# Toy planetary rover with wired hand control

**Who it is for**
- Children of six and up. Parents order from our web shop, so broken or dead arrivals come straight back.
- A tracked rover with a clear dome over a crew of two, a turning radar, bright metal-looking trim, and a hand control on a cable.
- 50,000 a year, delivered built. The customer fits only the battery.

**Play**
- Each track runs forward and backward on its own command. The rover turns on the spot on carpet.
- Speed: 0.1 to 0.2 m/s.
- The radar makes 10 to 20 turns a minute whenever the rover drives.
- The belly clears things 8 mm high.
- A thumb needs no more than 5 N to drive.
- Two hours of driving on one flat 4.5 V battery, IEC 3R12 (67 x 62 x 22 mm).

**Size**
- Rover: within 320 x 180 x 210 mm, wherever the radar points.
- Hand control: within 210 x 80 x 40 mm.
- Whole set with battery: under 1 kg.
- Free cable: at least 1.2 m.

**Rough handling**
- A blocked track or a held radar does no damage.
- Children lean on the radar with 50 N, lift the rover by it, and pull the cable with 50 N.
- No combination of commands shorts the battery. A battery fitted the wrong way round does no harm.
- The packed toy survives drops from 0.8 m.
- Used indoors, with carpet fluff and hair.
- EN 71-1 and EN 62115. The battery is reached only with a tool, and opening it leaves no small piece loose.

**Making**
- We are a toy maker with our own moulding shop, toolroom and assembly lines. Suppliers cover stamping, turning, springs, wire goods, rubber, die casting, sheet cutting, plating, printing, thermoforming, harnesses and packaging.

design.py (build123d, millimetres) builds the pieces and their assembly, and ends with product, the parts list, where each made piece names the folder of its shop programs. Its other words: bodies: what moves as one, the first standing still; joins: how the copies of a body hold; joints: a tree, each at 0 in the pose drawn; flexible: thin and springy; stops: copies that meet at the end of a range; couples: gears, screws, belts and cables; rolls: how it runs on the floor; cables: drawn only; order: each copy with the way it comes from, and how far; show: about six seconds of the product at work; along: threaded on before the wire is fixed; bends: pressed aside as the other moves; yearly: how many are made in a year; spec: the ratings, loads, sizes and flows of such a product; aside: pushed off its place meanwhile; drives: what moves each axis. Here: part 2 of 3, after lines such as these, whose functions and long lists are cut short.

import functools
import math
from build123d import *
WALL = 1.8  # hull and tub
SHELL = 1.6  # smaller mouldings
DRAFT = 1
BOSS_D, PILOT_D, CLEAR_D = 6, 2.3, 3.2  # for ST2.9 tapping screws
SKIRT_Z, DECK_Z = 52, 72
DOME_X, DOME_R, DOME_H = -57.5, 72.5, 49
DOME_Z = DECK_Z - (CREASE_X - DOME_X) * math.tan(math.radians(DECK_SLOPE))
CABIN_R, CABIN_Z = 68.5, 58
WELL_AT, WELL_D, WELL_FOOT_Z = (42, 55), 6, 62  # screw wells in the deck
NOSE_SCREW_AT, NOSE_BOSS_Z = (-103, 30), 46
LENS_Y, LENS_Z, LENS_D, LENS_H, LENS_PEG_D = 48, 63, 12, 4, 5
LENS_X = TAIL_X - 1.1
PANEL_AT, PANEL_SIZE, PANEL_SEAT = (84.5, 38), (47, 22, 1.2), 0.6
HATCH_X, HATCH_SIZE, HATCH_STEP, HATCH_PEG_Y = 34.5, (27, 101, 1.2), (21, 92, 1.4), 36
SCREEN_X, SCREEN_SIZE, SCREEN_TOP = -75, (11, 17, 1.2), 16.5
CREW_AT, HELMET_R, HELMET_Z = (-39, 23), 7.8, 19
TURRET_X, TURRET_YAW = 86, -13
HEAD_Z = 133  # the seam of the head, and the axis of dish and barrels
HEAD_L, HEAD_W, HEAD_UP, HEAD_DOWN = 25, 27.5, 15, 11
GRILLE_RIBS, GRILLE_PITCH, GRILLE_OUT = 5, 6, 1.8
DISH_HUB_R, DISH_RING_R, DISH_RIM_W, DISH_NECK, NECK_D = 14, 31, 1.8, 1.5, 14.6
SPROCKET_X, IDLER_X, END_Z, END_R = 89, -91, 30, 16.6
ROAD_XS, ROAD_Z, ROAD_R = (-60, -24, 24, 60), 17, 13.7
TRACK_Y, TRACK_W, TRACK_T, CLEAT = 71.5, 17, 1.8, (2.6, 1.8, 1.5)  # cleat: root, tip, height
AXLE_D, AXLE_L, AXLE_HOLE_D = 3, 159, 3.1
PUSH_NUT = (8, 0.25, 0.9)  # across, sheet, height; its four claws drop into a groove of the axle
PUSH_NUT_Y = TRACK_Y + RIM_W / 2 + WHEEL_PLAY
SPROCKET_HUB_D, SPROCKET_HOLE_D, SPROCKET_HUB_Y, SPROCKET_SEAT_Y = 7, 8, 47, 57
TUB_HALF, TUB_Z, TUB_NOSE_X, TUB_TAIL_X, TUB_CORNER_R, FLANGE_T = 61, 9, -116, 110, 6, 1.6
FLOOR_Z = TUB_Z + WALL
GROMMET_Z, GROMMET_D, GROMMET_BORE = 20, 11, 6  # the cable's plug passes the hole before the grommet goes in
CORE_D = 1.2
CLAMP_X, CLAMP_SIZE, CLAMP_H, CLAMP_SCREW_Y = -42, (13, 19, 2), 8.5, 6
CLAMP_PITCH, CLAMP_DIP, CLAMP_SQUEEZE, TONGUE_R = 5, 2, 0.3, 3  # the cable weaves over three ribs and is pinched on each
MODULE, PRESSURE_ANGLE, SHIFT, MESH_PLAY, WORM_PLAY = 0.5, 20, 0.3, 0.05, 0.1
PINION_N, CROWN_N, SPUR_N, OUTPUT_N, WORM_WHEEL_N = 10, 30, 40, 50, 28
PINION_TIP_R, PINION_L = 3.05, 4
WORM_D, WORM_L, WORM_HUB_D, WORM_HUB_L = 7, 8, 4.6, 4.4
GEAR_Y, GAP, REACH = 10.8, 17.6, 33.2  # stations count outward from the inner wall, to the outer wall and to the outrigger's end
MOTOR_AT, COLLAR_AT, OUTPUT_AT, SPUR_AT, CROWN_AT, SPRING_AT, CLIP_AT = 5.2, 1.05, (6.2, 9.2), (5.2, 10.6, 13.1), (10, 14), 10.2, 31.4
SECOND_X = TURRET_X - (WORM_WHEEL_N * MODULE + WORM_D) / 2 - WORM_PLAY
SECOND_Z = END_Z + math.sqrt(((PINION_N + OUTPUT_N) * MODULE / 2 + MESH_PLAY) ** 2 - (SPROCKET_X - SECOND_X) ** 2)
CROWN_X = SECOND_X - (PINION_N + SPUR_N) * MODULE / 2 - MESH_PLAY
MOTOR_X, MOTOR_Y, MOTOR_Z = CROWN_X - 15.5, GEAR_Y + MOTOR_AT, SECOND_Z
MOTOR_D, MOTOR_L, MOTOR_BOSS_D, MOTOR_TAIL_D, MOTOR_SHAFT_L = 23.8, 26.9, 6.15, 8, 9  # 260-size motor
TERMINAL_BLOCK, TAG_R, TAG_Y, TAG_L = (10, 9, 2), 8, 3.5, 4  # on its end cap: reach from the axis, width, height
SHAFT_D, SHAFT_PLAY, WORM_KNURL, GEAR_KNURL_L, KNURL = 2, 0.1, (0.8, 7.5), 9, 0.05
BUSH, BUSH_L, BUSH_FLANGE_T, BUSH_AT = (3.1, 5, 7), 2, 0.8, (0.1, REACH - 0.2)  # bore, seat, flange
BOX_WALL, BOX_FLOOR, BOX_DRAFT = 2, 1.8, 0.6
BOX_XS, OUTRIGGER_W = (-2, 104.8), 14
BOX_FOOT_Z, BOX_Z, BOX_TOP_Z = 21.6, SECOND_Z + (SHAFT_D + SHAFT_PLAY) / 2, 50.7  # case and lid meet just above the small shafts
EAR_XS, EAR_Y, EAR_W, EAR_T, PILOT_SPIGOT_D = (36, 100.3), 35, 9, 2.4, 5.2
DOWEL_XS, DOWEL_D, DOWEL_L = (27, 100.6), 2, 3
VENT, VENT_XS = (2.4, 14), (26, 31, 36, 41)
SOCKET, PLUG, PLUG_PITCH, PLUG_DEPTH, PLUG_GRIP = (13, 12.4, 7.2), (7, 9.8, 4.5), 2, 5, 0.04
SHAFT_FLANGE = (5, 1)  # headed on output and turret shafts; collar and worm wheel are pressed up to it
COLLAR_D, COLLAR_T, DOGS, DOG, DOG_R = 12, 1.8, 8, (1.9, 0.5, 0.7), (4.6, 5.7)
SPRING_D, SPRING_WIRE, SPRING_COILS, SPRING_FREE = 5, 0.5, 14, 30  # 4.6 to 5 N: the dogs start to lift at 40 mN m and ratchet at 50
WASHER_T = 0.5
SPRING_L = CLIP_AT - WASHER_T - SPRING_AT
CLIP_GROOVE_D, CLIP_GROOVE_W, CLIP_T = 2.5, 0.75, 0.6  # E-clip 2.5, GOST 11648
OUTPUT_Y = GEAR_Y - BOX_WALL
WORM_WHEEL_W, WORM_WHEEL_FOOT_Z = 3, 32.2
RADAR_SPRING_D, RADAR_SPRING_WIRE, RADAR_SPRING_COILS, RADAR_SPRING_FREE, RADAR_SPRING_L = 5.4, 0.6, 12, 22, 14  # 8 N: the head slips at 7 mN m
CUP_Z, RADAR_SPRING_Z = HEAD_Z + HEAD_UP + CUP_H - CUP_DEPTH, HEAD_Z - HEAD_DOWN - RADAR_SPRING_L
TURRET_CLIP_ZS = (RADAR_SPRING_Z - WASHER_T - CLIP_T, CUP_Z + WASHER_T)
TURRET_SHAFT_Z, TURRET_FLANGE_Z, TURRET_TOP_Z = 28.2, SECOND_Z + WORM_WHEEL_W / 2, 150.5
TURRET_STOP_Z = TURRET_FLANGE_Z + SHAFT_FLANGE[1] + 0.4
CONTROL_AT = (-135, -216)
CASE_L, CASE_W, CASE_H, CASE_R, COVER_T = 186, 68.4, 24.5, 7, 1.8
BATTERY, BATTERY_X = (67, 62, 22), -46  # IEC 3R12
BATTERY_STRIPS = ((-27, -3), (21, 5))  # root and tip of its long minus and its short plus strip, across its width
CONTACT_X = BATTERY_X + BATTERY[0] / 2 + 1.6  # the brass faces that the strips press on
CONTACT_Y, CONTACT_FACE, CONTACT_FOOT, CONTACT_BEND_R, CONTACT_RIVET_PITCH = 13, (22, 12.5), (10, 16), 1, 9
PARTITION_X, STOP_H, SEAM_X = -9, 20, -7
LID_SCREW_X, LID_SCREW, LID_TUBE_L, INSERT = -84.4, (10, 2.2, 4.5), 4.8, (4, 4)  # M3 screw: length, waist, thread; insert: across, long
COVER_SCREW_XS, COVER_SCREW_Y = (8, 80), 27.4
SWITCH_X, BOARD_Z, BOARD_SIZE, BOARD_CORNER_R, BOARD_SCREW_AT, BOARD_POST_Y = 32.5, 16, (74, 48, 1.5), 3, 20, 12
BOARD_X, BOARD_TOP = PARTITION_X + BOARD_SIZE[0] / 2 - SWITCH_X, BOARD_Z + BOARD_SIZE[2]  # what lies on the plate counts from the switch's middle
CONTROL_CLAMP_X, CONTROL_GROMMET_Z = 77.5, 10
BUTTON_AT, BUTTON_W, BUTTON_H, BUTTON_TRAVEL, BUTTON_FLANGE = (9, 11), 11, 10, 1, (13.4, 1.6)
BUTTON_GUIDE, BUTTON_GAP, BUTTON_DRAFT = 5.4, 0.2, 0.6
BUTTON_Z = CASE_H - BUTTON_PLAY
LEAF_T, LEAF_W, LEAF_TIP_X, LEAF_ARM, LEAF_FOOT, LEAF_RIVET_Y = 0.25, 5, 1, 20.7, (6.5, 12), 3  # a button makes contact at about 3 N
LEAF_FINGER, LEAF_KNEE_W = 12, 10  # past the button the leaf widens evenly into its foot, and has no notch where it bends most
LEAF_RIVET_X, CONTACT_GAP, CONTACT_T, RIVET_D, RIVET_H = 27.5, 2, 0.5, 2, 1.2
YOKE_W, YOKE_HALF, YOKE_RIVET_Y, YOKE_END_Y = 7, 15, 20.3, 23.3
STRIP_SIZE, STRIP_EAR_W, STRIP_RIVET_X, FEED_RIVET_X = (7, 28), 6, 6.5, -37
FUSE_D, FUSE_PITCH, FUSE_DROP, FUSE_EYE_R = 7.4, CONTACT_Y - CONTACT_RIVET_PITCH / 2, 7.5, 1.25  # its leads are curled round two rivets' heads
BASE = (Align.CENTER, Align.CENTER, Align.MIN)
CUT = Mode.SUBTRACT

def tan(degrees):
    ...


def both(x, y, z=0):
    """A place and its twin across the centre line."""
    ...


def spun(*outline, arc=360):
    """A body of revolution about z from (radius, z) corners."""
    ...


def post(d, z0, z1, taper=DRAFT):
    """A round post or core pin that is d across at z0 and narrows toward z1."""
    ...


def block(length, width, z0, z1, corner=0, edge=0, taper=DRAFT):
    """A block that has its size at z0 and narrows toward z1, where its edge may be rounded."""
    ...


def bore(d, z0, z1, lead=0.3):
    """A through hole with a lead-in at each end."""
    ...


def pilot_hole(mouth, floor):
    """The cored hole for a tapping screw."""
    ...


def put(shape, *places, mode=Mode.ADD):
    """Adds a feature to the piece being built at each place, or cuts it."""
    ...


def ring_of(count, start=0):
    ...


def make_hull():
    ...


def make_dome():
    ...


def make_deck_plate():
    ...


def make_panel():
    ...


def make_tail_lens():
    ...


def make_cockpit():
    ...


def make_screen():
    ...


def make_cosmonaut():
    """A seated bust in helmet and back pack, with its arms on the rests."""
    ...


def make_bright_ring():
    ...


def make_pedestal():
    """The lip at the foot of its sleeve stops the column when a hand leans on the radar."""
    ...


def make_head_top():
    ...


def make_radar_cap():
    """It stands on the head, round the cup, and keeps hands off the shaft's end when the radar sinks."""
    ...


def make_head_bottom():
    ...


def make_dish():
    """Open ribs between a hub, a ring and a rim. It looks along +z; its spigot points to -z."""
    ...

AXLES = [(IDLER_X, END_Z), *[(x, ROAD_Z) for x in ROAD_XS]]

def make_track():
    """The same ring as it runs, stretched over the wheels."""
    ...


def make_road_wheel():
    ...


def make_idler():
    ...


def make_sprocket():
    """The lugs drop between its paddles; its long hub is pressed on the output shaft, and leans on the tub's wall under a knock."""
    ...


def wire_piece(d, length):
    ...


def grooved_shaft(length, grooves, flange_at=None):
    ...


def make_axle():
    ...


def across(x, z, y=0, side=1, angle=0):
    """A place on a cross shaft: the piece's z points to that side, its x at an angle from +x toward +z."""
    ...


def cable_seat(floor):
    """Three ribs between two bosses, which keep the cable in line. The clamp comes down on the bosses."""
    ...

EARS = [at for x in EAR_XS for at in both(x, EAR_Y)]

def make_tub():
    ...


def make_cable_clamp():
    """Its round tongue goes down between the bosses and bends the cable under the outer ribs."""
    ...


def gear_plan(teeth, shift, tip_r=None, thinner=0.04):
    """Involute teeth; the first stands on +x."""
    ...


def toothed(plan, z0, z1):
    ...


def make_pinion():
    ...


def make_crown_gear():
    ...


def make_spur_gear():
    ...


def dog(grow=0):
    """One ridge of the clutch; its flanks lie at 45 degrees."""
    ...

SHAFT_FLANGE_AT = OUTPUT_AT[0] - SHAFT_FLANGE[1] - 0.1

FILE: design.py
def make_clutch_collar():
    """The shaft's flange is sunk in its face, so a push on the sprocket goes through it to the inner bush."""
    face = OUTPUT_AT[0]
    with BuildPart() as collar:
        add(spun((0, COLLAR_AT), (3.3, COLLAR_AT), (3.5, face - COLLAR_T), (COLLAR_D / 2, face - COLLAR_T), (COLLAR_D / 2, face), (0, face)))
        put(dog(), *ring_of(DOGS))
        add(post(SHAFT_FLANGE[0] + 0.2, face, SHAFT_FLANGE_AT), mode=CUT)
        add(bore(AXLE_D - 0.08, COLLAR_AT, SHAFT_FLANGE_AT), mode=CUT)
    return collar.part


def make_output_gear():
    start, end = OUTPUT_AT
    with BuildPart() as gear:
        toothed(gear_plan(OUTPUT_N, -SHIFT), start, end)
        add(spun((3.2, end), (10.2, end), (10.1, end - 1.1), (3.2, end - 1.1)), mode=CUT)
        add(post(6.6, end - 1.1, SPRING_AT))
        put(dog(0.04), *ring_of(DOGS), mode=CUT)
        add(bore(AXLE_D + 0.15, start, SPRING_AT, 0.2), mode=CUT)
    return gear.part


def coil_spring(d, wire, length):
    with BuildPart() as spring:
        Cylinder(d / 2, length, align=BASE)
        Cylinder(d / 2 - wire, length, align=BASE, mode=CUT)
    return spring.part


def make_clutch_spring():
    return coil_spring(SPRING_D, SPRING_WIRE, SPRING_L)


def make_radar_spring():
    return coil_spring(RADAR_SPRING_D, RADAR_SPRING_WIRE, RADAR_SPRING_L)


WORM_LEAD, WORM_TIP_R, WORM_ROOT_R = math.pi * MODULE, WORM_D / 2 + MODULE, WORM_D / 2 - 1.2 * MODULE
WORM_GROOVE = 0.42  # its width at the root


def make_worm():
    """One right-hand start; at z = 0 the groove faces +x."""
    flank = (WORM_TIP_R + 0.1 - WORM_ROOT_R) * tan(PRESSURE_ANGLE) + WORM_GROOVE / 2
    with BuildPart() as groove:
        with BuildLine():
            helix = Helix(WORM_LEAD, WORM_LEAD, WORM_D / 2)
        with BuildSketch(Plane.XZ):
            Polygon((WORM_ROOT_R, -WORM_GROOVE / 2), (WORM_TIP_R + 0.1, -flank), (WORM_TIP_R + 0.1, flank), (WORM_ROOT_R, WORM_GROOVE / 2), align=None)
        sweep(path=helix, is_frenet=True)
    with BuildPart() as worm:
        with Locations(Rot(0, 0, 40)):
            add(spun((0, -WORM_L / 2), (WORM_TIP_R, -WORM_L / 2), (WORM_TIP_R, WORM_L / 2), (WORM_HUB_D / 2, WORM_L / 2),
                     (WORM_HUB_D / 2, WORM_L / 2 + WORM_HUB_L), (0, WORM_L / 2 + WORM_HUB_L)))
        for turn in range(-3, 3):
            put(groove.part, (0, 0, turn * WORM_LEAD), mode=CUT)
        add(bore(SHAFT_D, -WORM_L / 2 - 1, WORM_L / 2 + WORM_HUB_L, 0.2), mode=CUT)
    return worm.part


def make_worm_wheel():
    foot = WORM_WHEEL_FOOT_Z - SECOND_Z
    with BuildPart() as wheel:
        toothed(gear_plan(WORM_WHEEL_N, 0, thinner=0.08), -WORM_WHEEL_W / 2, WORM_WHEEL_W / 2)
        add(spun((3, WORM_WHEEL_W / 2), (5.1, WORM_WHEEL_W / 2), (5, 0.2), (3, 0.2)), mode=CUT)
        add(post(6, 0, foot))
        add(bore(AXLE_D - 0.08, foot, WORM_WHEEL_W / 2), mode=CUT)
    return wheel.part


def make_bush():
    bore_d, seat_d, flange_d = BUSH
    with BuildPart() as bush:
        add(spun((0, -BUSH_L), (seat_d / 2 - 0.3, -BUSH_L), (seat_d / 2, -BUSH_L + 0.3), (seat_d / 2, 0), (flange_d / 2, 0), (flange_d / 2, BUSH_FLANGE_T),
                 (0, BUSH_FLANGE_T)))
        add(bore(bore_d, -BUSH_L, BUSH_FLANGE_T + 1, 0.2), mode=CUT)
    return bush.part


GEAR_SHAFT_Y, GEAR_SHAFT_L = GEAR_Y - BOX_WALL - 0.4, GAP + 2 * (BOX_WALL + 0.4)
WORM_SHAFT_L = GEAR_SHAFT_Y + GEAR_SHAFT_L + WORM_L / 2
OUTPUT_SHAFT_L, OUTPUT_GROOVE, OUTPUT_FLANGE = SPROCKET_SEAT_Y - OUTPUT_Y, BOX_WALL + CLIP_AT + CLIP_T - CLIP_GROOVE_W, BOX_WALL + SHAFT_FLANGE_AT
TURRET_SHAFT_L, TURRET_FLANGE = TURRET_TOP_Z - TURRET_SHAFT_Z, TURRET_FLANGE_Z - TURRET_SHAFT_Z
TURRET_GROOVES = (TURRET_CLIP_ZS[0] - TURRET_SHAFT_Z, TURRET_CLIP_ZS[1] + CLIP_T - CLIP_GROOVE_W - TURRET_SHAFT_Z)


def make_gear_shaft():
    return wire_piece(SHAFT_D, GEAR_SHAFT_L)


def make_worm_shaft():
    """Its near end is knurled for the worm, which is pressed on flush with it."""
    with BuildPart() as shaft:
        add(wire_piece(SHAFT_D, WORM_SHAFT_L))
        add(post(SHAFT_D + KNURL, *WORM_KNURL, 0))
    return shaft.part


def make_output_shaft():
    return grooved_shaft(OUTPUT_SHAFT_L, [OUTPUT_GROOVE], OUTPUT_FLANGE)


def make_turret_shaft():
    return grooved_shaft(TURRET_SHAFT_L, TURRET_GROOVES, TURRET_FLANGE)


# Motors, shafts and bushes drop into open slots in the case's walls, and the lid shuts them in. The small shafts run in the walls, in grease.
INNER_WALL_Y, OUTER_WALL_Y, END_WALL_Y = (GEAR_Y + station for station in (-BOX_WALL / 2, GAP + BOX_WALL / 2, REACH + BOX_WALL / 2))
MOTOR_BAY = (MOTOR_X - MOTOR_L - 0.15, MOTOR_X + 0.15)
BUSH_SEATS = [*both(SPROCKET_X, INNER_WALL_Y, END_Z), *both(SPROCKET_X, END_WALL_Y, END_Z)]
SOCKET_X = BOX_XS[0] + BOX_WALL / 2


def bay(xs, ys, z, corner=0.8):
    """A drafted block from the gearbox's seam to z."""
    return Pos(sum(xs) / 2, sum(ys) / 2) * block(xs[1] - xs[0], abs(ys[1] - ys[0]), BOX_Z, z, corner, taper=BOX_DRAFT)


@functools.cache
def gearbox_body(z):
    """The outside of case or lid: a long box, and the outriggers that carry the outer bushes."""
    half, end = OUTER_WALL_Y + BOX_WALL / 2, END_WALL_Y + BOX_WALL / 2
    with BuildPart() as body:
        add(bay(BOX_XS, (-half, half), z, 2.8))
        add(bay((SPROCKET_X - OUTRIGGER_W / 2, SPROCKET_X + OUTRIGGER_W / 2), (-end, end), z, 2.8))
    return body.part


def gearbox_half(z, floor):
    """Rooms for the wiring, the motors, the worm and the two gear trains; four ears, and two cored posts for the dowels."""
    half, gears, trough = GEAR_Y + GAP, (MOTOR_BAY[1] + BOX_WALL, BOX_XS[1] - BOX_WALL), OUTRIGGER_W / 2 - BOX_WALL
    with BuildPart() as shell:
        add(gearbox_body(z))
        put(block(EAR_W, 2 * EAR_Y + EAR_W, BOX_Z, BOX_Z + math.copysign(EAR_T, z - BOX_Z), 3), *[(x, 0) for x in EAR_XS])
        add(bay((BOX_XS[0] + BOX_WALL, MOTOR_BAY[0] - BOX_WALL), (-half, half), floor), mode=CUT)
        add(bay(MOTOR_BAY, (-half, half), floor), mode=CUT)
        add(bay(gears, (BOX_WALL - GEAR_Y, GEAR_Y - BOX_WALL), floor), mode=CUT)
        for side in (-1, 1):
            add(bay(gears, (side * GEAR_Y, side * half), floor), mode=CUT)
            add(bay((SPROCKET_X - trough, SPROCKET_X + trough), (side * (half - 2), side * (GEAR_Y + REACH)), floor), mode=CUT)
        put(block(BOX_WALL + 2, SOCKET[1] + 0.3, BOX_Z, BOX_Z + math.copysign(SOCKET[2] / 2 + 0.05, z - BOX_Z)), (SOCKET_X, 0), mode=CUT)
        put(post(BOSS_D - 0.4, floor, BOX_Z), *[(x, 0) for x in DOWEL_XS])
        put(post(CLEAR_D, z, z + math.copysign(3 * CLEAR_D, BOX_Z - z)), *[(x, 0) for x in DOWEL_XS], mode=CUT)
    return shell.part


def slot(d, rise, lead=0.3):
    """An open bearing through a wall, about y: a half round, and sides that flare up to a lead-in."""
    r, mouth = d / 2, d / 2 + (rise - lead) * tan(BOX_DRAFT)
    with BuildPart() as cut:
        with BuildSketch(Plane.XZ):
            with BuildLine():
                ThreePointArc((-r, 0), (0, -r), (r, 0))
                Polyline((r, 0), (mouth, rise - lead), (mouth + lead, rise), (-mouth - lead, rise), (-mouth, rise - lead), (-r, 0))
            make_face()
        extrude(amount=BOX_WALL / 2 + 0.5, both=True)
    return cut.part


def make_gearbox_case():
    floor, rise, lengthwise = BOX_FOOT_Z + BOX_FLOOR, BOX_Z - SECOND_Z, Rot(0, 0, 90)
    with BuildPart() as case:
        add(gearbox_half(BOX_FOOT_Z, floor))
        # the turret shaft's foot bearing, and two ribs that take the sprockets' press from one inner wall to the other
        put(block(1.5, 2 * INNER_WALL_Y, floor, WORM_WHEEL_FOOT_Z - 0.6, taper=BOX_DRAFT), *[(SPROCKET_X + way * 4.2, 0) for way in (-1, 1)])
        put(post(BOSS_D + 0.6, floor, WORM_WHEEL_FOOT_Z), (TURRET_X, 0))
        r = (AXLE_D + SHAFT_PLAY) / 2
        put(spun((0, floor), (r - 0.1, floor), (r, TURRET_SHAFT_Z - 0.4), (r, WORM_WHEEL_FOOT_Z - 1.4), (r + 0.05, WORM_WHEEL_FOOT_Z - 0.3),
                 (r + 0.35, WORM_WHEEL_FOOT_Z), (0, WORM_WHEEL_FOOT_Z)), (TURRET_X, 0), mode=CUT)
        # slots for the small shafts, the bushes and the motors' bosses, and windows for the output gears
        put(slot(SHAFT_D + SHAFT_PLAY, rise), *[at for x in (CROWN_X, SECOND_X) for y in (INNER_WALL_Y, OUTER_WALL_Y) for at in both(x, y, SECOND_Z)], mode=CUT)
        put(slot(BUSH[1] + 0.04, BOX_Z - END_Z), *BUSH_SEATS, mode=CUT)
        put(slot(MOTOR_BOSS_D + 0.05, rise), *[Pos(at) * lengthwise for at in both(MOTOR_BAY[1] + BOX_WALL / 2, MOTOR_Y, MOTOR_Z)], mode=CUT)
        put(slot(MOTOR_TAIL_D + 0.05, rise), *[Pos(at) * lengthwise for at in both(MOTOR_BAY[0] - BOX_WALL / 2, MOTOR_Y, MOTOR_Z)], mode=CUT)
        put(block(24, 5.6, floor, BOX_FOOT_Z), *both(SPROCKET_X, GEAR_Y + sum(OUTPUT_AT) / 2 + 0.4), mode=CUT)
        # a hole and a slot in the rear ears fit the tub's spigots, the front ears have room; two holes take the lid's dowels
        for x, play in zip(EAR_XS, (0.5, 0.15)):
            put(bore(PILOT_SPIGOT_D + play, BOX_Z - EAR_T, BOX_Z + 1, 0.2), *both(x, EAR_Y), mode=CUT)
        put(block(PILOT_SPIGOT_D + 0.16, PILOT_SPIGOT_D + 1, BOX_Z, BOX_Z - EAR_T, 2.2, taper=0), EARS[-1], mode=CUT)
        put(post(DOWEL_D + 0.12, BOX_Z, BOX_Z - DOWEL_L - 1, 0.5), *[(x, 0) for x in DOWEL_XS], mode=CUT)
    return case.part


def make_gearbox_lid():
    ceiling, stop = BOX_TOP_Z - BOX_FLOOR, TURRET_STOP_Z
    with BuildPart() as lid:
        add(gearbox_half(BOX_TOP_Z, ceiling))
        # tongues hold the bushes down; arches hold the motors, and key their terminal blocks
        put(block(BUSH[1], BOX_WALL - 0.1, BOX_Z, END_Z + BUSH[1] / 2, taper=BOX_DRAFT), *[(x, y) for x, y, _ in BUSH_SEATS])
        put(post(MOTOR_BOSS_D + 0.05, -0.5, BOX_WALL + 0.5, 0), *[Pos(at) * Rot(0, 90, 0) for at in both(MOTOR_BAY[1], MOTOR_Y, MOTOR_Z)], mode=CUT)
        put(block(BOX_WALL + 1, TERMINAL_BLOCK[1] + 0.5, BOX_Z, MOTOR_Z + TERMINAL_BLOCK[0] + 0.05), *both(MOTOR_BAY[0] - BOX_WALL / 2, MOTOR_Y), mode=CUT)
        put(block(*VENT, ceiling, BOX_TOP_Z, 1, taper=3), *[at for x in VENT_XS for at in both(x, MOTOR_Y)], mode=CUT)
        # the turret shaft passes this boss with room; its flange meets the boss when the radar is pulled
        put(post(BOSS_D + 1.4, ceiling, stop), (TURRET_X, 0))
        put(spun((0, stop), (AXLE_D / 2 + 0.6, stop), (AXLE_D / 2 + 0.3, stop + 0.3), (AXLE_D / 2 + 0.6, BOX_TOP_Z), (0, BOX_TOP_Z)), (TURRET_X, 0), mode=CUT)
        put(spun((0, 0), (DOWEL_D / 2, 0), (DOWEL_D / 2, 0.5 - DOWEL_L), (DOWEL_D / 2 - 0.4, -DOWEL_L), (0, -DOWEL_L)), *[(x, 0, BOX_Z) for x in DOWEL_XS])
        put(post(CLEAR_D, BOX_Z, BOX_Z + EAR_T, 0), *EARS, mode=CUT)
    return lid.part


# ---------------------------------------------------------------- hand control

def blank(outline, holes):
    """The flat of a stamping: corners (x, y, radius) and holes (x, y, d)."""
    with BuildSketch() as flat:
        Polygon(*[corner[:2] for corner in outline], align=None)
        for x, y, *radius in outline:
            if radius:
                fillet(flat.vertices().sort_by_distance((x, y, 0))[0], radius[0])
        for x, y, d in holes:
            with Locations((x, y)):
                Circle(d / 2, mode=CUT)
    return flat.sketch


def flat_piece(thickness, *flat):
    with BuildPart() as piece:
        extrude(blank(*flat), amount=thickness, dir=(0, 0, 1))
    return piece.part


def mirrored(half):
    """An outline from its corners below the x axis."""
    return half + [(x, -y, *radius) for x, y, *radius in half[::-1]]


BUTTONS = [(SWITCH_X + end * BUTTON_AT[0], side * BUTTON_AT[1]) for end in (-1, 1) for side in (-1, 1)]
BOARD_SCREWS = [(SWITCH_X + end * BOARD_SCREW_AT, -end * BOARD_SCREW_AT) for end in (-1, 1)]
COVER_SCREWS = [at for x in COVER_SCREW_XS for at in both(x, COVER_SCREW_Y)]
LEAF_RIVETS = [(end * LEAF_RIVET_X, side * BUTTON_AT[1] + way * LEAF_RIVET_Y) for end in (-1, 1) for side in (-1, 1) for way in (-1, 1)]
STRIP_RIVETS = [(x, 0) for x in (FEED_RIVET_X, -STRIP_RIVET_X, STRIP_RIVET_X)]
FEED_RIVETS = [(FEED_RIVET_X, side * CONTACT_Y + way * CONTACT_RIVET_PITCH / 2) for side in (-1, 1) for way in (-1, 1)]
CONTACT_RIVETS = [(0, -YOKE_RIVET_Y), (0, YOKE_RIVET_Y), *STRIP_RIVETS, *FEED_RIVETS]
BOARD_HOLES = [*[(x - BOARD_X, y, RIVET_D + 0.1) for x, y in LEAF_RIVETS + CONTACT_RIVETS], *[(x - SWITCH_X - BOARD_X, y, CLEAR_D) for x, y in BOARD_SCREWS]]


def case_body(inset=0):
    return block(CASE_L - 2 * inset, CASE_W - 2 * inset, CASE_H, inset, CASE_R - inset, 3 - inset)


def make_control_case():
    rear, back, seat = BATTERY_X - BATTERY[0] / 2 - 0.1, CONTACT_X + CONTACT_T, CASE_H - LID_TUBE_L
    with BuildPart() as case:
        add(case_body())
        add(case_body(WALL), mode=CUT)
        # the partition carries the contact plate's edge; two ribs stand behind each battery contact, and nothing in front of it
        put(block(SHELL + 0.2, CASE_W - 2 * WALL + 0.6, WALL, BOARD_Z, taper=0.6), (PARTITION_X + SHELL / 2, 0))
        put(block(PARTITION_X + 1 - back, 1.4, WALL, BOARD_Z - 1, taper=0.6), *[((PARTITION_X + 1 + back) / 2, y) for _, y in FEED_RIVETS])
        put(block(rear + CASE_L / 2 - 1.4, 1.4, WALL, STOP_H, taper=0.6), *both((rear - CASE_L / 2 + 1.4) / 2, 18))
        put(block(1.4, 2.2, WALL, STOP_H, taper=0.6), *[at for way in (-1, 1) for at in both(BATTERY_X + way * 22, BATTERY[1] / 2 + 1.2)])
        # bosses for cover and contact plate, and one for the lid's insert
        put(block(1.1, 4, WALL, CASE_H - 1.5, taper=0.5), *[at for x in COVER_SCREW_XS for at in both(x, CASE_W / 2 - WALL - 1.2)])
        for top, places in ((CASE_H, COVER_SCREWS), (BOARD_Z, BOARD_SCREWS)):
            put(post(BOSS_D + 0.8, WALL, top), *places)
            put(pilot_hole(top, top - 9), *places, mode=CUT)
            put(post(3.8, 0, top - 10.5), *places, mode=CUT)
        put(post(2 * INSERT[0] + 0.7, WALL, seat), (LID_SCREW_X, 0))
        put(post(INSERT[0] - 0.02, seat, seat - INSERT[1] - 2.5, 0.5), (LID_SCREW_X, 0), mode=CUT)
        put(post(5, 0, seat - INSERT[1] - 4.2), (LID_SCREW_X, 0), mode=CUT)
        put(block(8, 1.4, WALL, BOARD_Z, taper=0.6), *both(SWITCH_X, BOARD_POST_Y), (SWITCH_X + BOARD_SCREW_AT, BOARD_SCREW_AT))
        put(cable_seat(WALL), (CONTROL_CLAMP_X, 0))
        put(post(GROMMET_D, -4, 0, 0), Pos(CASE_L / 2, 0, CONTROL_GROMMET_Z) * Rot(0, 90, 0), mode=CUT)
    return case.part


def case_top(way):
    """The cover (way 1) or the battery lid (way -1): a plate with a lip that drops into the case."""
    with BuildPart() as top:
        add(block(CASE_L - 2 * WALL - 0.4, CASE_W - 2 * WALL - 0.4, 0, -1.2, CASE_R - WALL - 0.2))
        add(block(CASE_L - 2 * WALL - 2.8, CASE_W - 2 * WALL - 2.8, -1.2, 0, CASE_R - WALL - 1.4), mode=CUT)
        put(block(24, CASE_W, -2, 0, taper=0), (-CASE_L / 2, 0), mode=CUT)
        put(block(BOSS_D + 2, 10, -2, 0, taper=0), *COVER_SCREWS, mode=CUT)
        add(block(CASE_L, CASE_W, 0, COVER_T, CASE_R, 1, 3))
        split(bisect_by=Plane((SEAM_X + way * 0.1, 0, 0), z_dir=(way, 0, 0)), keep=Keep.TOP)
    return top.part


def button_guide():
    """It follows the button's draft."""
    return block(BUTTON_W + BUTTON_GAP, BUTTON_W + BUTTON_GAP, 0, BUTTON_GUIDE, 2, taper=BUTTON_DRAFT)


def make_control_cover():
    with BuildPart() as cover:
        add(case_top(1))
        put(block(BUTTON_W + 3.4, BUTTON_W + 3.4, COVER_T, BUTTON_GUIDE, 3.6, taper=5), *BUTTONS)
        put(button_guide(), *BUTTONS, mode=CUT)
        put(post(CLEAR_D, 0, COVER_T, 0), *COVER_SCREWS, mode=CUT)
    return cover.part


def make_battery_lid():
    with BuildPart() as lid:
        add(case_top(-1))
        # a tongue that slides under the cover, and three grip ribs
        put(block(1.4, 16, 0, -1.3, taper=0), (SEAM_X - 0.8, 0))
        put(block(3, 16, -0.1, -1.3, taper=0), (SEAM_X + 1.4, 0))
        put(block(1.4, 24, COVER_T, COVER_T + 0.6, taper=15), *[(BATTERY_X + k * 4, 0) for k in (-1, 0, 1)])
        # the screw is driven once through the narrow hole and then hangs by its waist; undone, its thread lies in the tube
        put(post(BOSS_D + 0.4, 0, -LID_TUBE_L), (LID_SCREW_X, 0))
        put(post(CLEAR_D + 0.3, -LID_TUBE_L, 0), (LID_SCREW_X, 0), mode=CUT)
        put(post(LID_SCREW[1] + 0.25, 0, COVER_T, 0), (LID_SCREW_X, 0), mode=CUT)
    return lid.part


def make_button():
    """z = 0 is the top of its flange. The stem stands on the leaf; two feet end the travel on the contact plate."""
    width, flange = BUTTON_FLANGE
    with BuildPart() as button:
        add(block(BUTTON_W, BUTTON_W, 0, BUTTON_H, 2, 1.2, BUTTON_DRAFT))
        add(block(width, width, 0, -flange, 1))
        add(block(BUTTON_W - 2.8, BUTTON_W - 2.8, -flange, BUTTON_H - 1.4, 0.8), mode=CUT)
        add(post(2.8, BUTTON_H - 1, BOARD_TOP + CONTACT_GAP - BUTTON_Z))
        put(block(4, 1.4, -flange, BOARD_TOP + BUTTON_TRAVEL - BUTTON_Z), *both(0, BUTTON_W / 2 - 0.6))
    return button.part


def make_contact_plate():
    with BuildPart() as plate:
        with BuildSketch():
            RectangleRounded(*BOARD_SIZE[:2], BOARD_CORNER_R)
            for x, y, d in BOARD_HOLES:
                with Locations((x, y)):
                    Circle(d / 2, mode=CUT)
        extrude(amount=BOARD_SIZE[2])
    return plate.part


def bent_strip(middle, thickness, radius, width):
    """A strip whose middle runs through corners (x, z), with an inside radius at each bend."""
    with BuildPart() as strip:
        with BuildLine(Plane.XZ) as path:
            FilletPolyline(*middle, radius=radius + thickness / 2)
        with BuildSketch(Plane(path.wire() @ 0, x_dir=(0, 1, 0), z_dir=path.wire() % 0)):
            Rectangle(width, thickness)
        sweep(path=path.wire())
    return strip.part


LEAF_RISE, LEAF_JOG, LEAF_BEND_R = CONTACT_GAP - LEAF_T, 45, 4 * LEAF_T
LEAF_KNEE_X = LEAF_TIP_X + LEAF_ARM
LEAF_ROOT_X = LEAF_KNEE_X + LEAF_RISE / tan(LEAF_JOG)
LEAF_HOLES = [(x, y, RIVET_D + 0.1) for x, y, _ in both(LEAF_RIVET_X, LEAF_RIVET_Y)]
YOKE_JOG, YOKE_BEND_R = 60, 0.5
YOKE_FOOT_Y = YOKE_HALF + CONTACT_GAP / tan(YOKE_JOG)


def leaf_outline(tip, knee):
    """A straight finger, a taper and the foot; in the flat, tip and knee lie further from the foot."""
    heel, toe, half = LEAF_RIVET_X - LEAF_FOOT[0] / 2, LEAF_RIVET_X + LEAF_FOOT[0] / 2, LEAF_FOOT[1] / 2
    return mirrored([(tip, -LEAF_W / 2), (tip + LEAF_FINGER, -LEAF_W / 2, 2), (knee, -LEAF_KNEE_W / 2), (heel, -half), (toe, -half, 1)])


def make_leaf():
    """A change-over contact: its tip presses up against the yoke (minus); a button pushes it down onto the strip (plus)."""
    low, high, end = LEAF_T / 2, LEAF_T / 2 + LEAF_RISE, LEAF_RIVET_X + LEAF_FOOT[0] / 2
    with BuildPart() as leaf:
        add(bent_strip([(LEAF_TIP_X, high), (LEAF_KNEE_X, high), (LEAF_ROOT_X, low), (end, low)], LEAF_T, LEAF_BEND_R, LEAF_FOOT[1]))
        add(flat_piece(CONTACT_GAP, leaf_outline(LEAF_TIP_X, LEAF_KNEE_X), LEAF_HOLES), mode=Mode.INTERSECT)
    return leaf.part


def make_contact_yoke():
    """It lies along x, and bridges the tips of all four leaves."""
    low, high = CONTACT_T / 2, CONTACT_T / 2 + CONTACT_GAP
    half = [(YOKE_HALF, high), (YOKE_FOOT_Y, low), (YOKE_END_Y, low)]
    with BuildPart() as yoke:
        add(bent_strip([(-x, z) for x, z in half[::-1]] + half, CONTACT_T, YOKE_BEND_R, YOKE_W))
        put(post(RIVET_D + 0.1, 0, CONTACT_T, 0), (-YOKE_RIVET_Y, 0), (YOKE_RIVET_Y, 0), mode=CUT)
    return yoke.part


STRIP_ENDS = (FEED_RIVET_X - STRIP_EAR_W / 2, STRIP_RIVET_X + STRIP_EAR_W / 2)  # its long ear runs between the leaves to the fuse
STRIP_OUTLINE = mirrored([(STRIP_ENDS[0], -STRIP_EAR_W / 2, 1), (-STRIP_SIZE[0] / 2, -STRIP_EAR_W / 2, 0.5), (-STRIP_SIZE[0] / 2, -STRIP_SIZE[1] / 2, 1),
                          (STRIP_SIZE[0] / 2, -STRIP_SIZE[1] / 2, 1), (STRIP_SIZE[0] / 2, -STRIP_EAR_W / 2, 0.5), (STRIP_ENDS[1], -STRIP_EAR_W / 2, 1)])
STRIP_HOLES = [(x, y, RIVET_D + 0.1) for x, y in STRIP_RIVETS]


def make_contact_strip():
    return flat_piece(CONTACT_T, STRIP_OUTLINE, STRIP_HOLES)


CONTACT_HOLES = [(SWITCH_X + FEED_RIVET_X - CONTACT_X, way * CONTACT_RIVET_PITCH / 2, RIVET_D + 0.1) for way in (-1, 1)]
CONTACT_NECK = 3  # the foot's width runs so far down the face


def make_battery_contact():
    """An angle, riveted on the contact plate. Its face, at x = 0, hangs in the bay of the IEC 3R12 and takes a strip anywhere along its length."""
    width, depth = CONTACT_FACE
    middle = CONTACT_T / 2
    with BuildPart() as contact:
        add(bent_strip([(CONTACT_FOOT[0], middle), (middle, middle), (middle, -depth)], CONTACT_T, CONTACT_BEND_R, CONTACT_FOOT[1]))
        with BuildSketch(Plane.YZ):
            with Locations((0, -(depth + CONTACT_NECK) / 2)):
                RectangleRounded(width, depth - CONTACT_NECK, 1)
        extrude(amount=CONTACT_T)
        for x, y, d in CONTACT_HOLES:
            put(post(d, 0, CONTACT_T, 0), (x, y), mode=CUT)
    return contact.part


# ---------------------------------------------------------------- bought parts

def make_screw(d, length, head_d, head_h, point):
    """Pan head with a cross recess."""
    with BuildPart() as screw:
        tip = d / 10 if point > d / 2 else d / 2 - point
        add(spun((0, -length), (tip, -length), (d / 2, point - length), (d / 2, 0), (head_d / 2, 0), (head_d / 2, head_h * 0.45), (head_d * 0.42, head_h * 0.8),
                 (head_d * 0.3, head_h), (0, head_h)))
        put(block(head_d * 0.5, d * 0.2, head_h, head_h * 0.45, taper=0), *ring_of(4)[:2], mode=CUT)
    return screw.part


def make_lid_screw():
    """DIN 7964: the shank is waisted between head and thread."""
    length, waist, thread = LID_SCREW
    with BuildPart() as screw:
        add(make_screw(3, length, 5.6, 2.4, 0.36))
        add(spun((waist / 2, 0), (2, 0), (2, thread - length), (waist / 2, thread - length)), mode=CUT)
    return screw.part


def make_insert():
    return spun((1.5, 0), (INSERT[0] / 2, 0), (INSERT[0] / 2, -INSERT[1]), (1.5, -INSERT[1]))


def make_washer():
    return spun((1.6, 0), (3.5, 0), (3.5, WASHER_T), (1.6, WASHER_T))


def make_push_nut():
    """Its rim lies on z = 0, and its claws rise to the groove's outer flank."""
    d, sheet, height = PUSH_NUT
    tip, knee = CLIP_GROOVE_D / 2, d / 2 - 1.1
    with BuildPart() as nut:
        add(spun((d / 2, 0), (d / 2, sheet), (knee, sheet), (AXLE_D / 2 + 0.1, height), (tip, height), (tip, height - sheet), (AXLE_D / 2, height - sheet), (knee, 0)))
        put(block(2 * knee - 0.4, 0.7, 0, height, taper=0), *ring_of(4)[:2], mode=CUT)
    return nut.part


def make_clip():
    with BuildPart() as clip:
        with BuildSketch():
            Circle(3)
            Circle(CLIP_GROOVE_D / 2, mode=CUT)
            Polygon((0, -1.07), (1, -1.07), (3.2, -1.7), (3.2, 1.7), (1, 1.07), (0, 1.07), align=None, mode=CUT)
        extrude(amount=CLIP_T)
    return clip.part


def make_rivet(grip):
    head = [(RIVET_D / 2, 0), (1.75, 0), (1.45, 0.65), (0.8, 1.08), (0, RIVET_H)]
    return spun(*[(r, -grip - z) for r, z in head[::-1]], *head)


def make_motor():
    """The can, with its face on z = 0. Behind it stand the rear boss and the terminal block with two solder tags."""
    r, (reach, width, height) = MOTOR_D / 2, TERMINAL_BLOCK
    with BuildPart() as motor:
        add(spun((0, -MOTOR_L - height), (MOTOR_TAIL_D / 2, -MOTOR_L - height), (MOTOR_TAIL_D / 2, -MOTOR_L), (r - 0.5, -MOTOR_L), (r, -MOTOR_L + 0.5), (r, -1),
                 (r - 1, 0), (MOTOR_BOSS_D / 2, 0), (MOTOR_BOSS_D / 2, 1.7), (0, 1.7)))
        add(post(SHAFT_D + 0.06, 1.7, -MOTOR_L, 0), mode=CUT)
        put(block(reach - 2, width, -MOTOR_L, -MOTOR_L - height, taper=0), (reach / 2 + 1, 0))
        put(block(2, 0.4, -MOTOR_L - height, -MOTOR_L - height - TAG_L, taper=0), *both(TAG_R, TAG_Y))
    return motor.part


def make_rotor():
    """The motor's shaft; its end is knurled for the pinion."""
    r, knurl, seat = SHAFT_D / 2, (SHAFT_D + KNURL) / 2, MOTOR_SHAFT_L - PINION_L
    return spun((0, -MOTOR_L + 0.1), (r, -MOTOR_L + 0.1), (r, seat), (knurl, seat + 0.2), (knurl, MOTOR_SHAFT_L - 0.3), (r - 0.2, MOTOR_SHAFT_L),
                (0, MOTOR_SHAFT_L))


def disc_with_leads(d, thickness, pitch, reach, spread=0):
    """A dipped disc on two radial leads, which run along -x, and end so much further apart."""
    with BuildPart() as part:
        Cylinder(d / 2, thickness)
        fillet(part.edges().filter_by(GeomType.CIRCLE), thickness / 3)
        for side in (-1, 1):
            way = Vector(-reach, side * spread / 2)
            put(post(0.5, 0, way.length, 0), Location(Plane((0, side * pitch / 2), z_dir=way)))
    return part.part


def make_capacitor():
    return disc_with_leads(7.4, 2.2, 2 * TAG_Y - 0.9, 7)


def make_fuse():
    with BuildPart() as eye:
        with BuildSketch(Plane.XZ):
            with Locations((FUSE_EYE_R, 0)):
                Circle(0.3)
        revolve(axis=Axis.Z, revolution_arc=300)
    with BuildPart() as fuse:
        add(disc_with_leads(FUSE_D, 3, 4, FUSE_DROP, FUSE_PITCH - 2 * FUSE_EYE_R - 4))
        put(eye.part, *[Pos(-FUSE_DROP, side * FUSE_PITCH / 2) * Rot(0, 90, 0) * Rot(0, 0, -side * 90 - 20) for side in (-1, 1)])
    return fuse.part


def plug_body(grip=0):
    """It goes in along +x and is held by friction; a rib on top keys it."""
    length, width, height = PLUG
    with BuildPart() as body:
        Box(length, width - grip, height - grip)
        with Locations((0, 0, height / 2)):
            Box(length, 2, 1)
    return body.part


PLUG_X = -SOCKET[0] / 2 + PLUG_DEPTH - PLUG[0] / 2  # from the socket's middle


def make_plug():
    with BuildPart() as plug:
        add(plug_body())
        with Locations((-PLUG[0] / 2 + 0.4, 0, 0)):
            Box(0.8, PLUG[1], PLUG[2] + 0.2)
    return plug.part


def make_socket():
    """Two collars straddle the gearbox's front wall."""
    with BuildPart() as socket:
        Box(*SOCKET)
        with Locations(*[(way * (BOX_WALL / 2 + 0.6), 0, 0) for way in (-1, 1)]):
            Box(1, SOCKET[1] + 2, SOCKET[2] + 2)
        put(plug_body(PLUG_GRIP), (PLUG_X, 0), mode=CUT)
    return socket.part


def make_grommet():
    """For a hole of 11 in a wall of 1.8, whose middle is z = 0."""
    half = [(GROMMET_D / 2, WALL / 2 + 0.08), (GROMMET_D / 2 + 0.9, WALL / 2 + 0.08), (GROMMET_D / 2 + 0.9, 1.8), (GROMMET_D / 2, 2.3), (GROMMET_BORE / 2, 2.3)]
    return spun(*[(r, -z) for r, z in half[::-1]], *half)

def make_battery():
    """IEC 3R12, lying flat. Its two strips lie along the width of its top, toward +x, and rise toward the middle."""
    length, width, height = BATTERY
    with BuildPart() as battery:
        with BuildSketch(Plane.YZ):
            RectangleRounded(width, height, 9)
        extrude(amount=length / 2, both=True)
        for root, tip in BATTERY_STRIPS:
            put(bent_strip([(length / 2 - 1, root), (length / 2 + 0.4, root), (CONTACT_X - BATTERY_X - 0.14, tip)], 0.3, 0.2, 6.5), Rot(-90, 0, 0))
    return battery.part


# ---------------------------------------------------------------- where the pieces stand

SIDES = (-1, 1)  # left, right
HEAD = Pos(TURRET_X, 0, HEAD_Z) * Rot(0, 0, TURRET_YAW)
CONTROL = Pos(*CONTROL_AT) * Rot(0, 0, 180)
BOARD = CONTROL * Pos(SWITCH_X, 0, BOARD_TOP)
FLIP, ALONG_X = Rot(180, 0, 0), Rot(0, 90, 0)


def in_mesh(at, teeth, angle, other_at, other_teeth):
    """The angle at which the other gear has a gap for this one's tooth."""
    way = math.degrees(math.atan2(other_at[1] - at[1], other_at[0] - at[0]))
    return way + 180 + (0.5 - (angle - way) * teeth / 360) * 360 / other_teeth


OUTPUT, SECOND, CROWN = (SPROCKET_X, END_Z), (SECOND_X, SECOND_Z), (CROWN_X, MOTOR_Z)
OUTPUT_ANGLE = 90
SECOND_ANGLE = in_mesh(OUTPUT, OUTPUT_N, OUTPUT_ANGLE, SECOND, PINION_N)
CROWN_ANGLE = in_mesh(SECOND, SPUR_N, SECOND_ANGLE, CROWN, PINION_N)
PINION_ANGLE = (0.5 - (CROWN_ANGLE - 180) * CROWN_N / 360) * 360 / PINION_N


def on_output(side, station=0):
    return across(*OUTPUT, side * (GEAR_Y + station), side, OUTPUT_ANGLE)


def on_motor(side):
    """On a motor's face: z along its shaft, x up."""
    return Location(Plane((MOTOR_X, side * MOTOR_Y, MOTOR_Z), x_dir=(0, 0, 1), z_dir=(1, 0, 0)))


def grommet_at(wall_x, rim_z, z):
    """The middle of a drafted end wall whose outside is at wall_x on its rim."""
    return Pos(wall_x - (rim_z - z) * tan(DRAFT) - WALL / 2, 0, z) * ALONG_X


TAG_X = MOTOR_X - MOTOR_L - TERMINAL_BLOCK[2] - TAG_L  # the ends of the motors' tags
UNDER_RIVETS = BOARD_Z - RIVET_H

if __name__ == "__main__":
    panel, lens, cosmonaut, track, road_wheel, idler = make_panel(), make_tail_lens(), make_cosmonaut(), make_track(), make_road_wheel(), make_idler()
    sprocket, axle, push_nut, clamp = make_sprocket(), make_axle(), make_push_nut(), make_cable_clamp()
    bush, pinion, crown, spur, output = make_bush(), make_pinion(), make_crown_gear(), make_spur_gear(), make_output_gear()
    collar, spring, gear_shaft, output_shaft = make_clutch_collar(), make_clutch_spring(), make_gear_shaft(), make_output_shaft()
    button, leaf, contact, motor, rotor, capacitor, grommet = make_button(), make_leaf(), make_battery_contact(), make_motor(), make_rotor(), make_capacitor(), make_grommet()
    screw, washer, clip = make_screw(2.9, 9.5, 5.5, 2.4, 2.3), make_washer(), make_clip()
    leaf_rivet, contact_rivet = make_rivet(BOARD_SIZE[2] + LEAF_T), make_rivet(BOARD_SIZE[2] + CONTACT_T)
    assembly = Compound(children=[
        Location() * make_tub(),  # Tub-1
        Location() * make_hull(),  # Hull-1
        Pos(DOME_X, 0, DOME_Z) * make_dome(),  # Dome-1
        Pos(HATCH_X, 0, DECK_Z) * make_deck_plate(),  # Deck plate-1
        *[Pos(at) * panel for at in both(*PANEL_AT, DECK_Z - PANEL_SEAT)],  # Panel
        *[Pos(at) * ALONG_X * lens for at in both(LENS_X, LENS_Y, LENS_Z)],  # Tail lens
        Pos(0, 0, CABIN_Z) * make_cockpit(),  # Cockpit-1
        Pos(SCREEN_X, 0, CABIN_Z + SCREEN_TOP - 0.8) * make_screen(),  # Screen-1
        *[Pos(at) * cosmonaut for at in both(*CREW_AT, CABIN_Z + SHELL)],  # Cosmonaut
        *[Pos(at) * screw for at in both(*WELL_AT, WELL_FOOT_Z + SHELL)],  # Screw
        *[Pos(at) * FLIP * screw for at in both(*NOSE_SCREW_AT, NOSE_BOSS_Z - WALL)],  # Screw

        Pos(TURRET_X, 0, DECK_Z) * make_bright_ring(),  # Bright ring-1
        Pos(TURRET_X, 0, DECK_Z) * make_pedestal(),  # Pedestal-1
        HEAD * make_head_top(),  # Head top-1
        HEAD * make_head_bottom(),  # Head bottom-1
        HEAD * Pos(-HEAD_L / 2 - GRILLE_OUT - DISH_NECK, 0) * Rot(0, -90, 0) * make_dish(),  # Dish-1
        HEAD * Pos(0, 0, HEAD_UP) * make_radar_cap(),  # Radar cap-1
        Pos(TURRET_X, 0, TURRET_SHAFT_Z) * make_turret_shaft(),  # Turret shaft-1
        Pos(TURRET_X, 0, SECOND_Z) * make_worm_wheel(),  # Worm wheel-1
        Pos(TURRET_X, 0, RADAR_SPRING_Z) * make_radar_spring(),  # Radar spring-1

        *[across(0, 0, side * TRACK_Y, -1) * track for side in SIDES],  # Track
        *[across(*OUTPUT, side * TRACK_Y, side, OUTPUT_ANGLE) * sprocket for side in SIDES],  # Sprocket
        *[across(IDLER_X, END_Z, side * TRACK_Y, side) * idler for side in SIDES],  # Idler
        *[across(x, ROAD_Z, side * TRACK_Y, side) * road_wheel for side in SIDES for x in ROAD_XS],  # Road wheel
        *[across(x, z, -AXLE_L / 2) * axle for x, z in AXLES],  # Axle
        *[across(x, z, side * PUSH_NUT_Y, side) * push_nut for side in SIDES for x, z in AXLES],  # Push nut

        Location() * make_gearbox_case(),  # Gearbox case-1
        Location() * make_gearbox_lid(),  # Gearbox lid-1
        *[Pos(x, y, BOX_Z + EAR_T) * screw for x, y, _ in EARS],  # Screw
        *[across(*OUTPUT, side * (GEAR_Y + station), side * way) * bush for side in SIDES for station, way in zip(BUSH_AT, (1, -1))],  # Bush
        *[on_motor(side) * motor for side in SIDES],  # Motor
        *[on_motor(side) * rotor for side in SIDES],  # Motor shaft
        *[on_motor(side) * Pos(TAG_R - 6.2, 0, TAG_X + 1.6 - MOTOR_X) * Rot(0, 0, 180) * capacitor for side in SIDES],  # Capacitor
        Pos(SOCKET_X, 0, BOX_Z) * make_socket(),  # Socket-1
        Pos(SOCKET_X + PLUG_X, 0, BOX_Z) * make_plug(),  # Plug-1
        *[on_motor(side) * Pos(0, 0, MOTOR_SHAFT_L - PINION_L) * Rot(0, 0, side * (PINION_ANGLE - 90)) * pinion for side in SIDES],  # Pinion
        *[across(*CROWN, side * GEAR_Y, side, CROWN_ANGLE) * crown for side in SIDES],  # Crown gear
        *[across(*SECOND, side * GEAR_Y, side, SECOND_ANGLE) * spur for side in SIDES],  # Spur gear
        *[across(*at, side * GEAR_SHAFT_Y, side) * gear_shaft for at, side in ((CROWN, -1), (CROWN, 1), (SECOND, -1))],  # Gear shaft
        across(*SECOND, -WORM_L / 2) * make_worm_shaft(),  # Worm shaft-1
        across(*SECOND) * make_worm(),  # Worm-1
        *[on_output(side, OUTPUT_Y - GEAR_Y) * output_shaft for side in SIDES],  # Output shaft
        *[on_output(side) * collar for side in SIDES],  # Clutch collar
        *[on_output(side) * output for side in SIDES],  # Output gear
        *[on_output(side, SPRING_AT) * spring for side in SIDES],  # Clutch spring
        *[on_output(side, SPRING_AT + SPRING_L) * washer for side in SIDES],  # Washer
        *[Pos(TURRET_X, 0, z) * washer for z in (RADAR_SPRING_Z - WASHER_T, CUP_Z)],  # Washer
        *[on_output(side, CLIP_AT) * clip for side in SIDES],  # Clip
        *[Pos(TURRET_X, 0, z) * Rot(0, 0, 180) * clip for z in TURRET_CLIP_ZS],  # Clip

        grommet_at(TUB_TAIL_X, SKIRT_Z, GROMMET_Z) * grommet,  # Grommet-1
        Pos(CLAMP_X, 0, FLOOR_Z + CLAMP_H) * clamp,  # Cable clamp-1
        *[Pos(at) * screw for at in both(CLAMP_X, CLAMP_SCREW_Y, FLOOR_Z + CLAMP_H + CLAMP_SIZE[2])],  # Screw

        CONTROL * make_control_case(),  # Control case-1
        CONTROL * Pos(0, 0, CASE_H) * make_control_cover(),  # Control cover-1
        CONTROL * Pos(0, 0, CASE_H) * make_battery_lid(),  # Battery lid-1
        *[CONTROL * Pos(x, y, BUTTON_Z) * button for x, y in BUTTONS],  # Button
        BOARD * Pos(BOARD_X, 0, -BOARD_SIZE[2]) * make_contact_plate(),  # Contact plate-1
        *[BOARD * Pos(0, y) * Rot(0, 0, 0 if x > SWITCH_X else 180) * leaf for x, y in BUTTONS],  # Leaf
        BOARD * Rot(0, 0, 90) * make_contact_yoke(),  # Contact yoke-1
        BOARD * make_contact_strip(),  # Contact strip-1
        *[BOARD * Pos(x, y, LEAF_T) * leaf_rivet for x, y in LEAF_RIVETS],  # Leaf rivet
        *[BOARD * Pos(x, y, CONTACT_T) * contact_rivet for x, y in CONTACT_RIVETS],  # Contact rivet
        *[CONTROL * Pos(at) * contact for at in both(CONTACT_X, CONTACT_Y, BOARD_TOP)],  # Battery contact
        CONTROL * Pos(SWITCH_X + FEED_RIVET_X, FUSE_PITCH / 2, UNDER_RIVETS + 0.1 - FUSE_DROP) * ALONG_X * make_fuse(),  # Fuse-1
        CONTROL * Pos(BATTERY_X, 0, WALL + BATTERY[2] / 2) * make_battery(),  # Battery-1
        CONTROL * grommet_at(CASE_L / 2, CASE_H, CONTROL_GROMMET_Z) * grommet,  # Grommet-2
        CONTROL * Pos(CONTROL_CLAMP_X, 0, WALL + CLAMP_H) * clamp,  # Cable clamp-2
        *[CONTROL * Pos(at) * screw for at in both(CONTROL_CLAMP_X, CLAMP_SCREW_Y, WALL + CLAMP_H + CLAMP_SIZE[2])],  # Screw
        *[CONTROL * Pos(x, y, BOARD_TOP) * screw for x, y in BOARD_SCREWS],  # Screw
        *[CONTROL * Pos(x, y, CASE_H + COVER_T) * screw for x, y, _ in COVER_SCREWS],  # Screw
        CONTROL * Pos(LID_SCREW_X, 0, CASE_H - LID_TUBE_L) * make_insert(),  # Insert-1
        CONTROL * Pos(LID_SCREW_X, 0, CASE_H + COVER_T) * make_lid_screw(),  # Lid screw-1
    ])


# ---------------------------------------------------------------- the product

UP, DOWN, FORE, AFT, LEFT = [0, 0, 1], [0, 0, -1], [-1, 0, 0], [1, 0, 0], [0, -1, 0]
TRACKS = [("left", -1, 1), ("right", 1, 2)]  # name, side, and the number of that side's copies
YELLOW, BLACK, GREY, BRIGHT = "#f0b62e plastic", "black plastic", "#9a9c98 plastic", "chrome"


def made(name, material, finish, **more):
    return {name: {"folder": name.lower().replace(" ", "_"), "material": material, "finish": finish, **more}}


def copies(name, *numbers):
    return [f"{name}-{n}" for n in numbers]


def step(names, way=None, travel=30):
    return {"put": [names] if isinstance(names, str) else names, **({"from": way, "travel": travel} if way else {})}


def group(name, first, *steps):
    return {"group": name, "steps": [step(first), *steps]}


def hinge(name, at, axis, on="frame", **more):
    return {"name": name, "type": "hinge", "on": on, "moves": name, "at": at, "axis": axis, **more}


def in_control(x, y, z):
    return (CONTROL * Pos(x, y, z)).position


def lead(finish, points):
    """A core through points; each may have its direction as three more numbers."""
    places = [Vector(*point[:3]) for point in points]
    ways = [Vector(*point[3:]) if len(point) > 3 else (places[min(k + 1, len(places) - 1)] - places[max(k - 1, 0)]) for k, point in enumerate(points)]
    return {"d": CORE_D, "finish": finish, "through": [["frame", list(place), list(way.normalized())] for place, way in zip(places, ways)]}


def control_points(*points):
    return [(*in_control(*point[:3]), *([-point[3], -point[4], point[5]] if len(point) > 3 else [])) for point in points]


FLOOR = CORE_D / 2
CABLE_WAY = [(TUB_TAIL_X + 4, 0, GROMMET_Z), (139, 5, 20), (167, 13, 26), (187, 27, 38), (207, 40, 46), (236, 36, 44), (258, 20, 34), (262, -1, 20),
             (242, -17, 6), (210, -18, 1.5),
             (186, -1, 1), (159, 15, FLOOR), (120, 22, FLOOR), (0, 30, FLOOR), (-120, 37, FLOOR), (-162, 44, FLOOR), (-200, 61, FLOOR), (-216, 83, FLOOR),
             (-224, 112, FLOOR), (-245, 146, FLOOR),
             (-279, 162, FLOOR), (-316, 173, FLOOR), (-350, 160, FLOOR), (-372, 90, FLOOR), (-362, -60, FLOOR), (-325, -170, FLOOR), (-275, -211, 3),
             tuple(in_control(CASE_L / 2 + 4, 0, CONTROL_GROMMET_Z))]


def clamp_way(x, y, floor):
    """A core's way through a clamp, toward -x."""
    z = floor + CLAMP_H - (CORE_D - CLAMP_SQUEEZE) / 2
    return [(x + way * CLAMP_PITCH, y, z - CLAMP_DIP * (way == 0), *FORE) for way in (1, 0, -1)]


def core(side, outer):
    """One of the cable's four cores, from the plug to the rivet of its leaf."""
    y, pole, low = side * (0.5 + outer) * CORE_D, side * (0.5 + outer) * PLUG_PITCH, FLOOR_Z + 1
    inward = [(TUB_TAIL_X + 1, y, GROMMET_Z, *FORE), (TUB_TAIL_X - 4, y, GROMMET_Z, *FORE), (ROAD_XS[-1] + 14, y, low, *FORE), (ROAD_XS[1], y, low, *FORE),
              *clamp_way(CLAMP_X, y, FLOOR_Z), (CLAMP_X - 15, y, (FLOOR_Z + CLAMP_H + BOX_Z) / 2, *UP), (CLAMP_X - 5, y, BOX_Z, *AFT), (CLAMP_X + 18, y, BOX_Z, *AFT),
              (SOCKET_X + PLUG_X - PLUG[0] / 2, pole, BOX_Z, *AFT)]
    rover = [(*point[:3], *-Vector(point[3:])) for point in inward[::-1]]
    ways = [Vector(*AFT), *[(Vector(b) - Vector(a)).normalized() for a, b in zip(CABLE_WAY, CABLE_WAY[2:])], Vector(*AFT)]
    outside = [(*(Vector(at) + Vector(-way.Y, way.X).normalized() * y), *way) for at, way in zip(CABLE_WAY, ways)]
    rivet_x, rivet_y = SWITCH_X + (1 if outer else -1) * LEAF_RIVET_X, -side * (BUTTON_AT[1] - LEAF_RIVET_Y)
    control = [(CASE_L / 2 - 4, -y, CONTROL_GROMMET_Z, *FORE), *clamp_way(CONTROL_CLAMP_X, -y, WALL),
               *([] if outer else [(SWITCH_X, -y * 3, 6, *FORE), (rivet_x + 9, rivet_y, 7, *FORE)]), (rivet_x, rivet_y, UNDER_RIVETS, -0.6, 0, 1)]
    return lead("#9b9590 plastic", rover + outside + control_points(*control))


def pigtail(side, outer):
    """One of the four short leads from the socket to a motor's tag."""
    pole, tag = side * (0.5 + outer) * PLUG_PITCH, side * (MOTOR_Y + (2 * outer - 1) * TAG_Y)
    start, end = (SOCKET_X + SOCKET[0] / 2, pole, BOX_Z, *AFT), (TAG_X + 0.5, tag, MOTOR_Z + TAG_R, 1, side, 0)
    return lead("red plastic" if outer else "blue plastic", [start, (TAG_X - 3 - outer, (pole + tag) / 2, BOX_Z + 4 - outer, 0.2, side, 0.5), end])


def gear_train_steps(name, side, n):
    """What is built aside for one track: motor, crown shaft, second shaft and output shaft."""
    outward, inward = [0, side, 0], [0, -side, 0]
    second = [step("Gear shaft-3", inward)] if side < 0 else [step("Worm shaft-1", inward, 45), step("Worm-1", inward)]
    return [
        group(f"{name} motor", [f"Motor-{n}", f"Motor shaft-{n}"], step(f"Pinion-{n}", AFT), step(f"Capacitor-{n}", DOWN)),
        group(f"{name} crown", f"Crown gear-{n}", step(f"Gear shaft-{n}", outward)),
        group(f"{name} second", f"Spur gear-{n}", *second),
        group(f"{name} output", f"Output shaft-{n}", step(f"Clutch collar-{n}", inward), step(f"Output gear-{n}", outward, 50),
              step(f"Clutch spring-{n}", outward, 50), step(f"Washer-{n}", outward, 50), step(f"Clip-{n}", DOWN, 10),
              step(f"Bush-{2 * n - 1}", inward, 10), step(f"Bush-{2 * n}", outward)),
        group(f"{name} train", f"@{name} output", step(f"@{name} second", [SECOND_X - SPROCKET_X, 0, SECOND_Z - END_Z]), step(f"@{name} crown", FORE),
              step(f"@{name} motor", inward)),
    ]


WHEELS = {name: [(f"{name} idler", f"Idler-{n}", AXLES[0]), *[(f"{name} road wheel {k + 1}", f"Road wheel-{4 * n - 3 + k}", AXLES[k + 1]) for k in range(4)]]
          for name, _, n in TRACKS}
MOTOR = "brushed DC motor, 260 size, 4.5 V 1 W, 1 mN m at 3400 rpm or more and under 0.22 A, at most 6400 rpm unloaded on a fresh 3R12, knurled shaft"
RADAR = ["Head bottom-1", "Head top-1", "Dish-1"]

product = {
    "name": "Intercosmos toy planetary rover with wired hand control",
    "yearly": 50000,
    "pieces": {
        **made("Tub", "HIPS", BLACK), **made("Hull", "HIPS", YELLOW), **made("Dome", "PC", "#0f8fd0 clear plastic"),
        **made("Deck plate", "ABS", BRIGHT), **made("Panel", "PS", BLACK), **made("Tail lens", "PS", "#a3261a plastic"),
        **made("Cockpit", "HIPS", "white plastic"), **made("Screen", "PS", BLACK), **made("Cosmonaut", "HIPS", "#5a4630 plastic"),
        **made("Bright ring", "ABS", BRIGHT), **made("Pedestal", "HIPS", GREY), **made("Head top", "HIPS", GREY), **made("Head bottom", "HIPS", GREY),
        **made("Dish", "ABS", BRIGHT), **made("Radar cap", "HIPS", GREY),
        **made("Turret shaft", "cold-heading steel C10C", "blackened steel"), **made("Radar spring", "spring steel", "steel", flexible=True),
        **made("Worm wheel", "acetal (POM)", "white plastic"),
        **made("Track", "rubber NR", "black rubber"), **made("Sprocket", "HDPE", BLACK), **made("Idler", "HDPE", BLACK), **made("Road wheel", "HDPE", BLACK),
        **made("Axle", "cold-heading steel C10C", "zinc steel"),
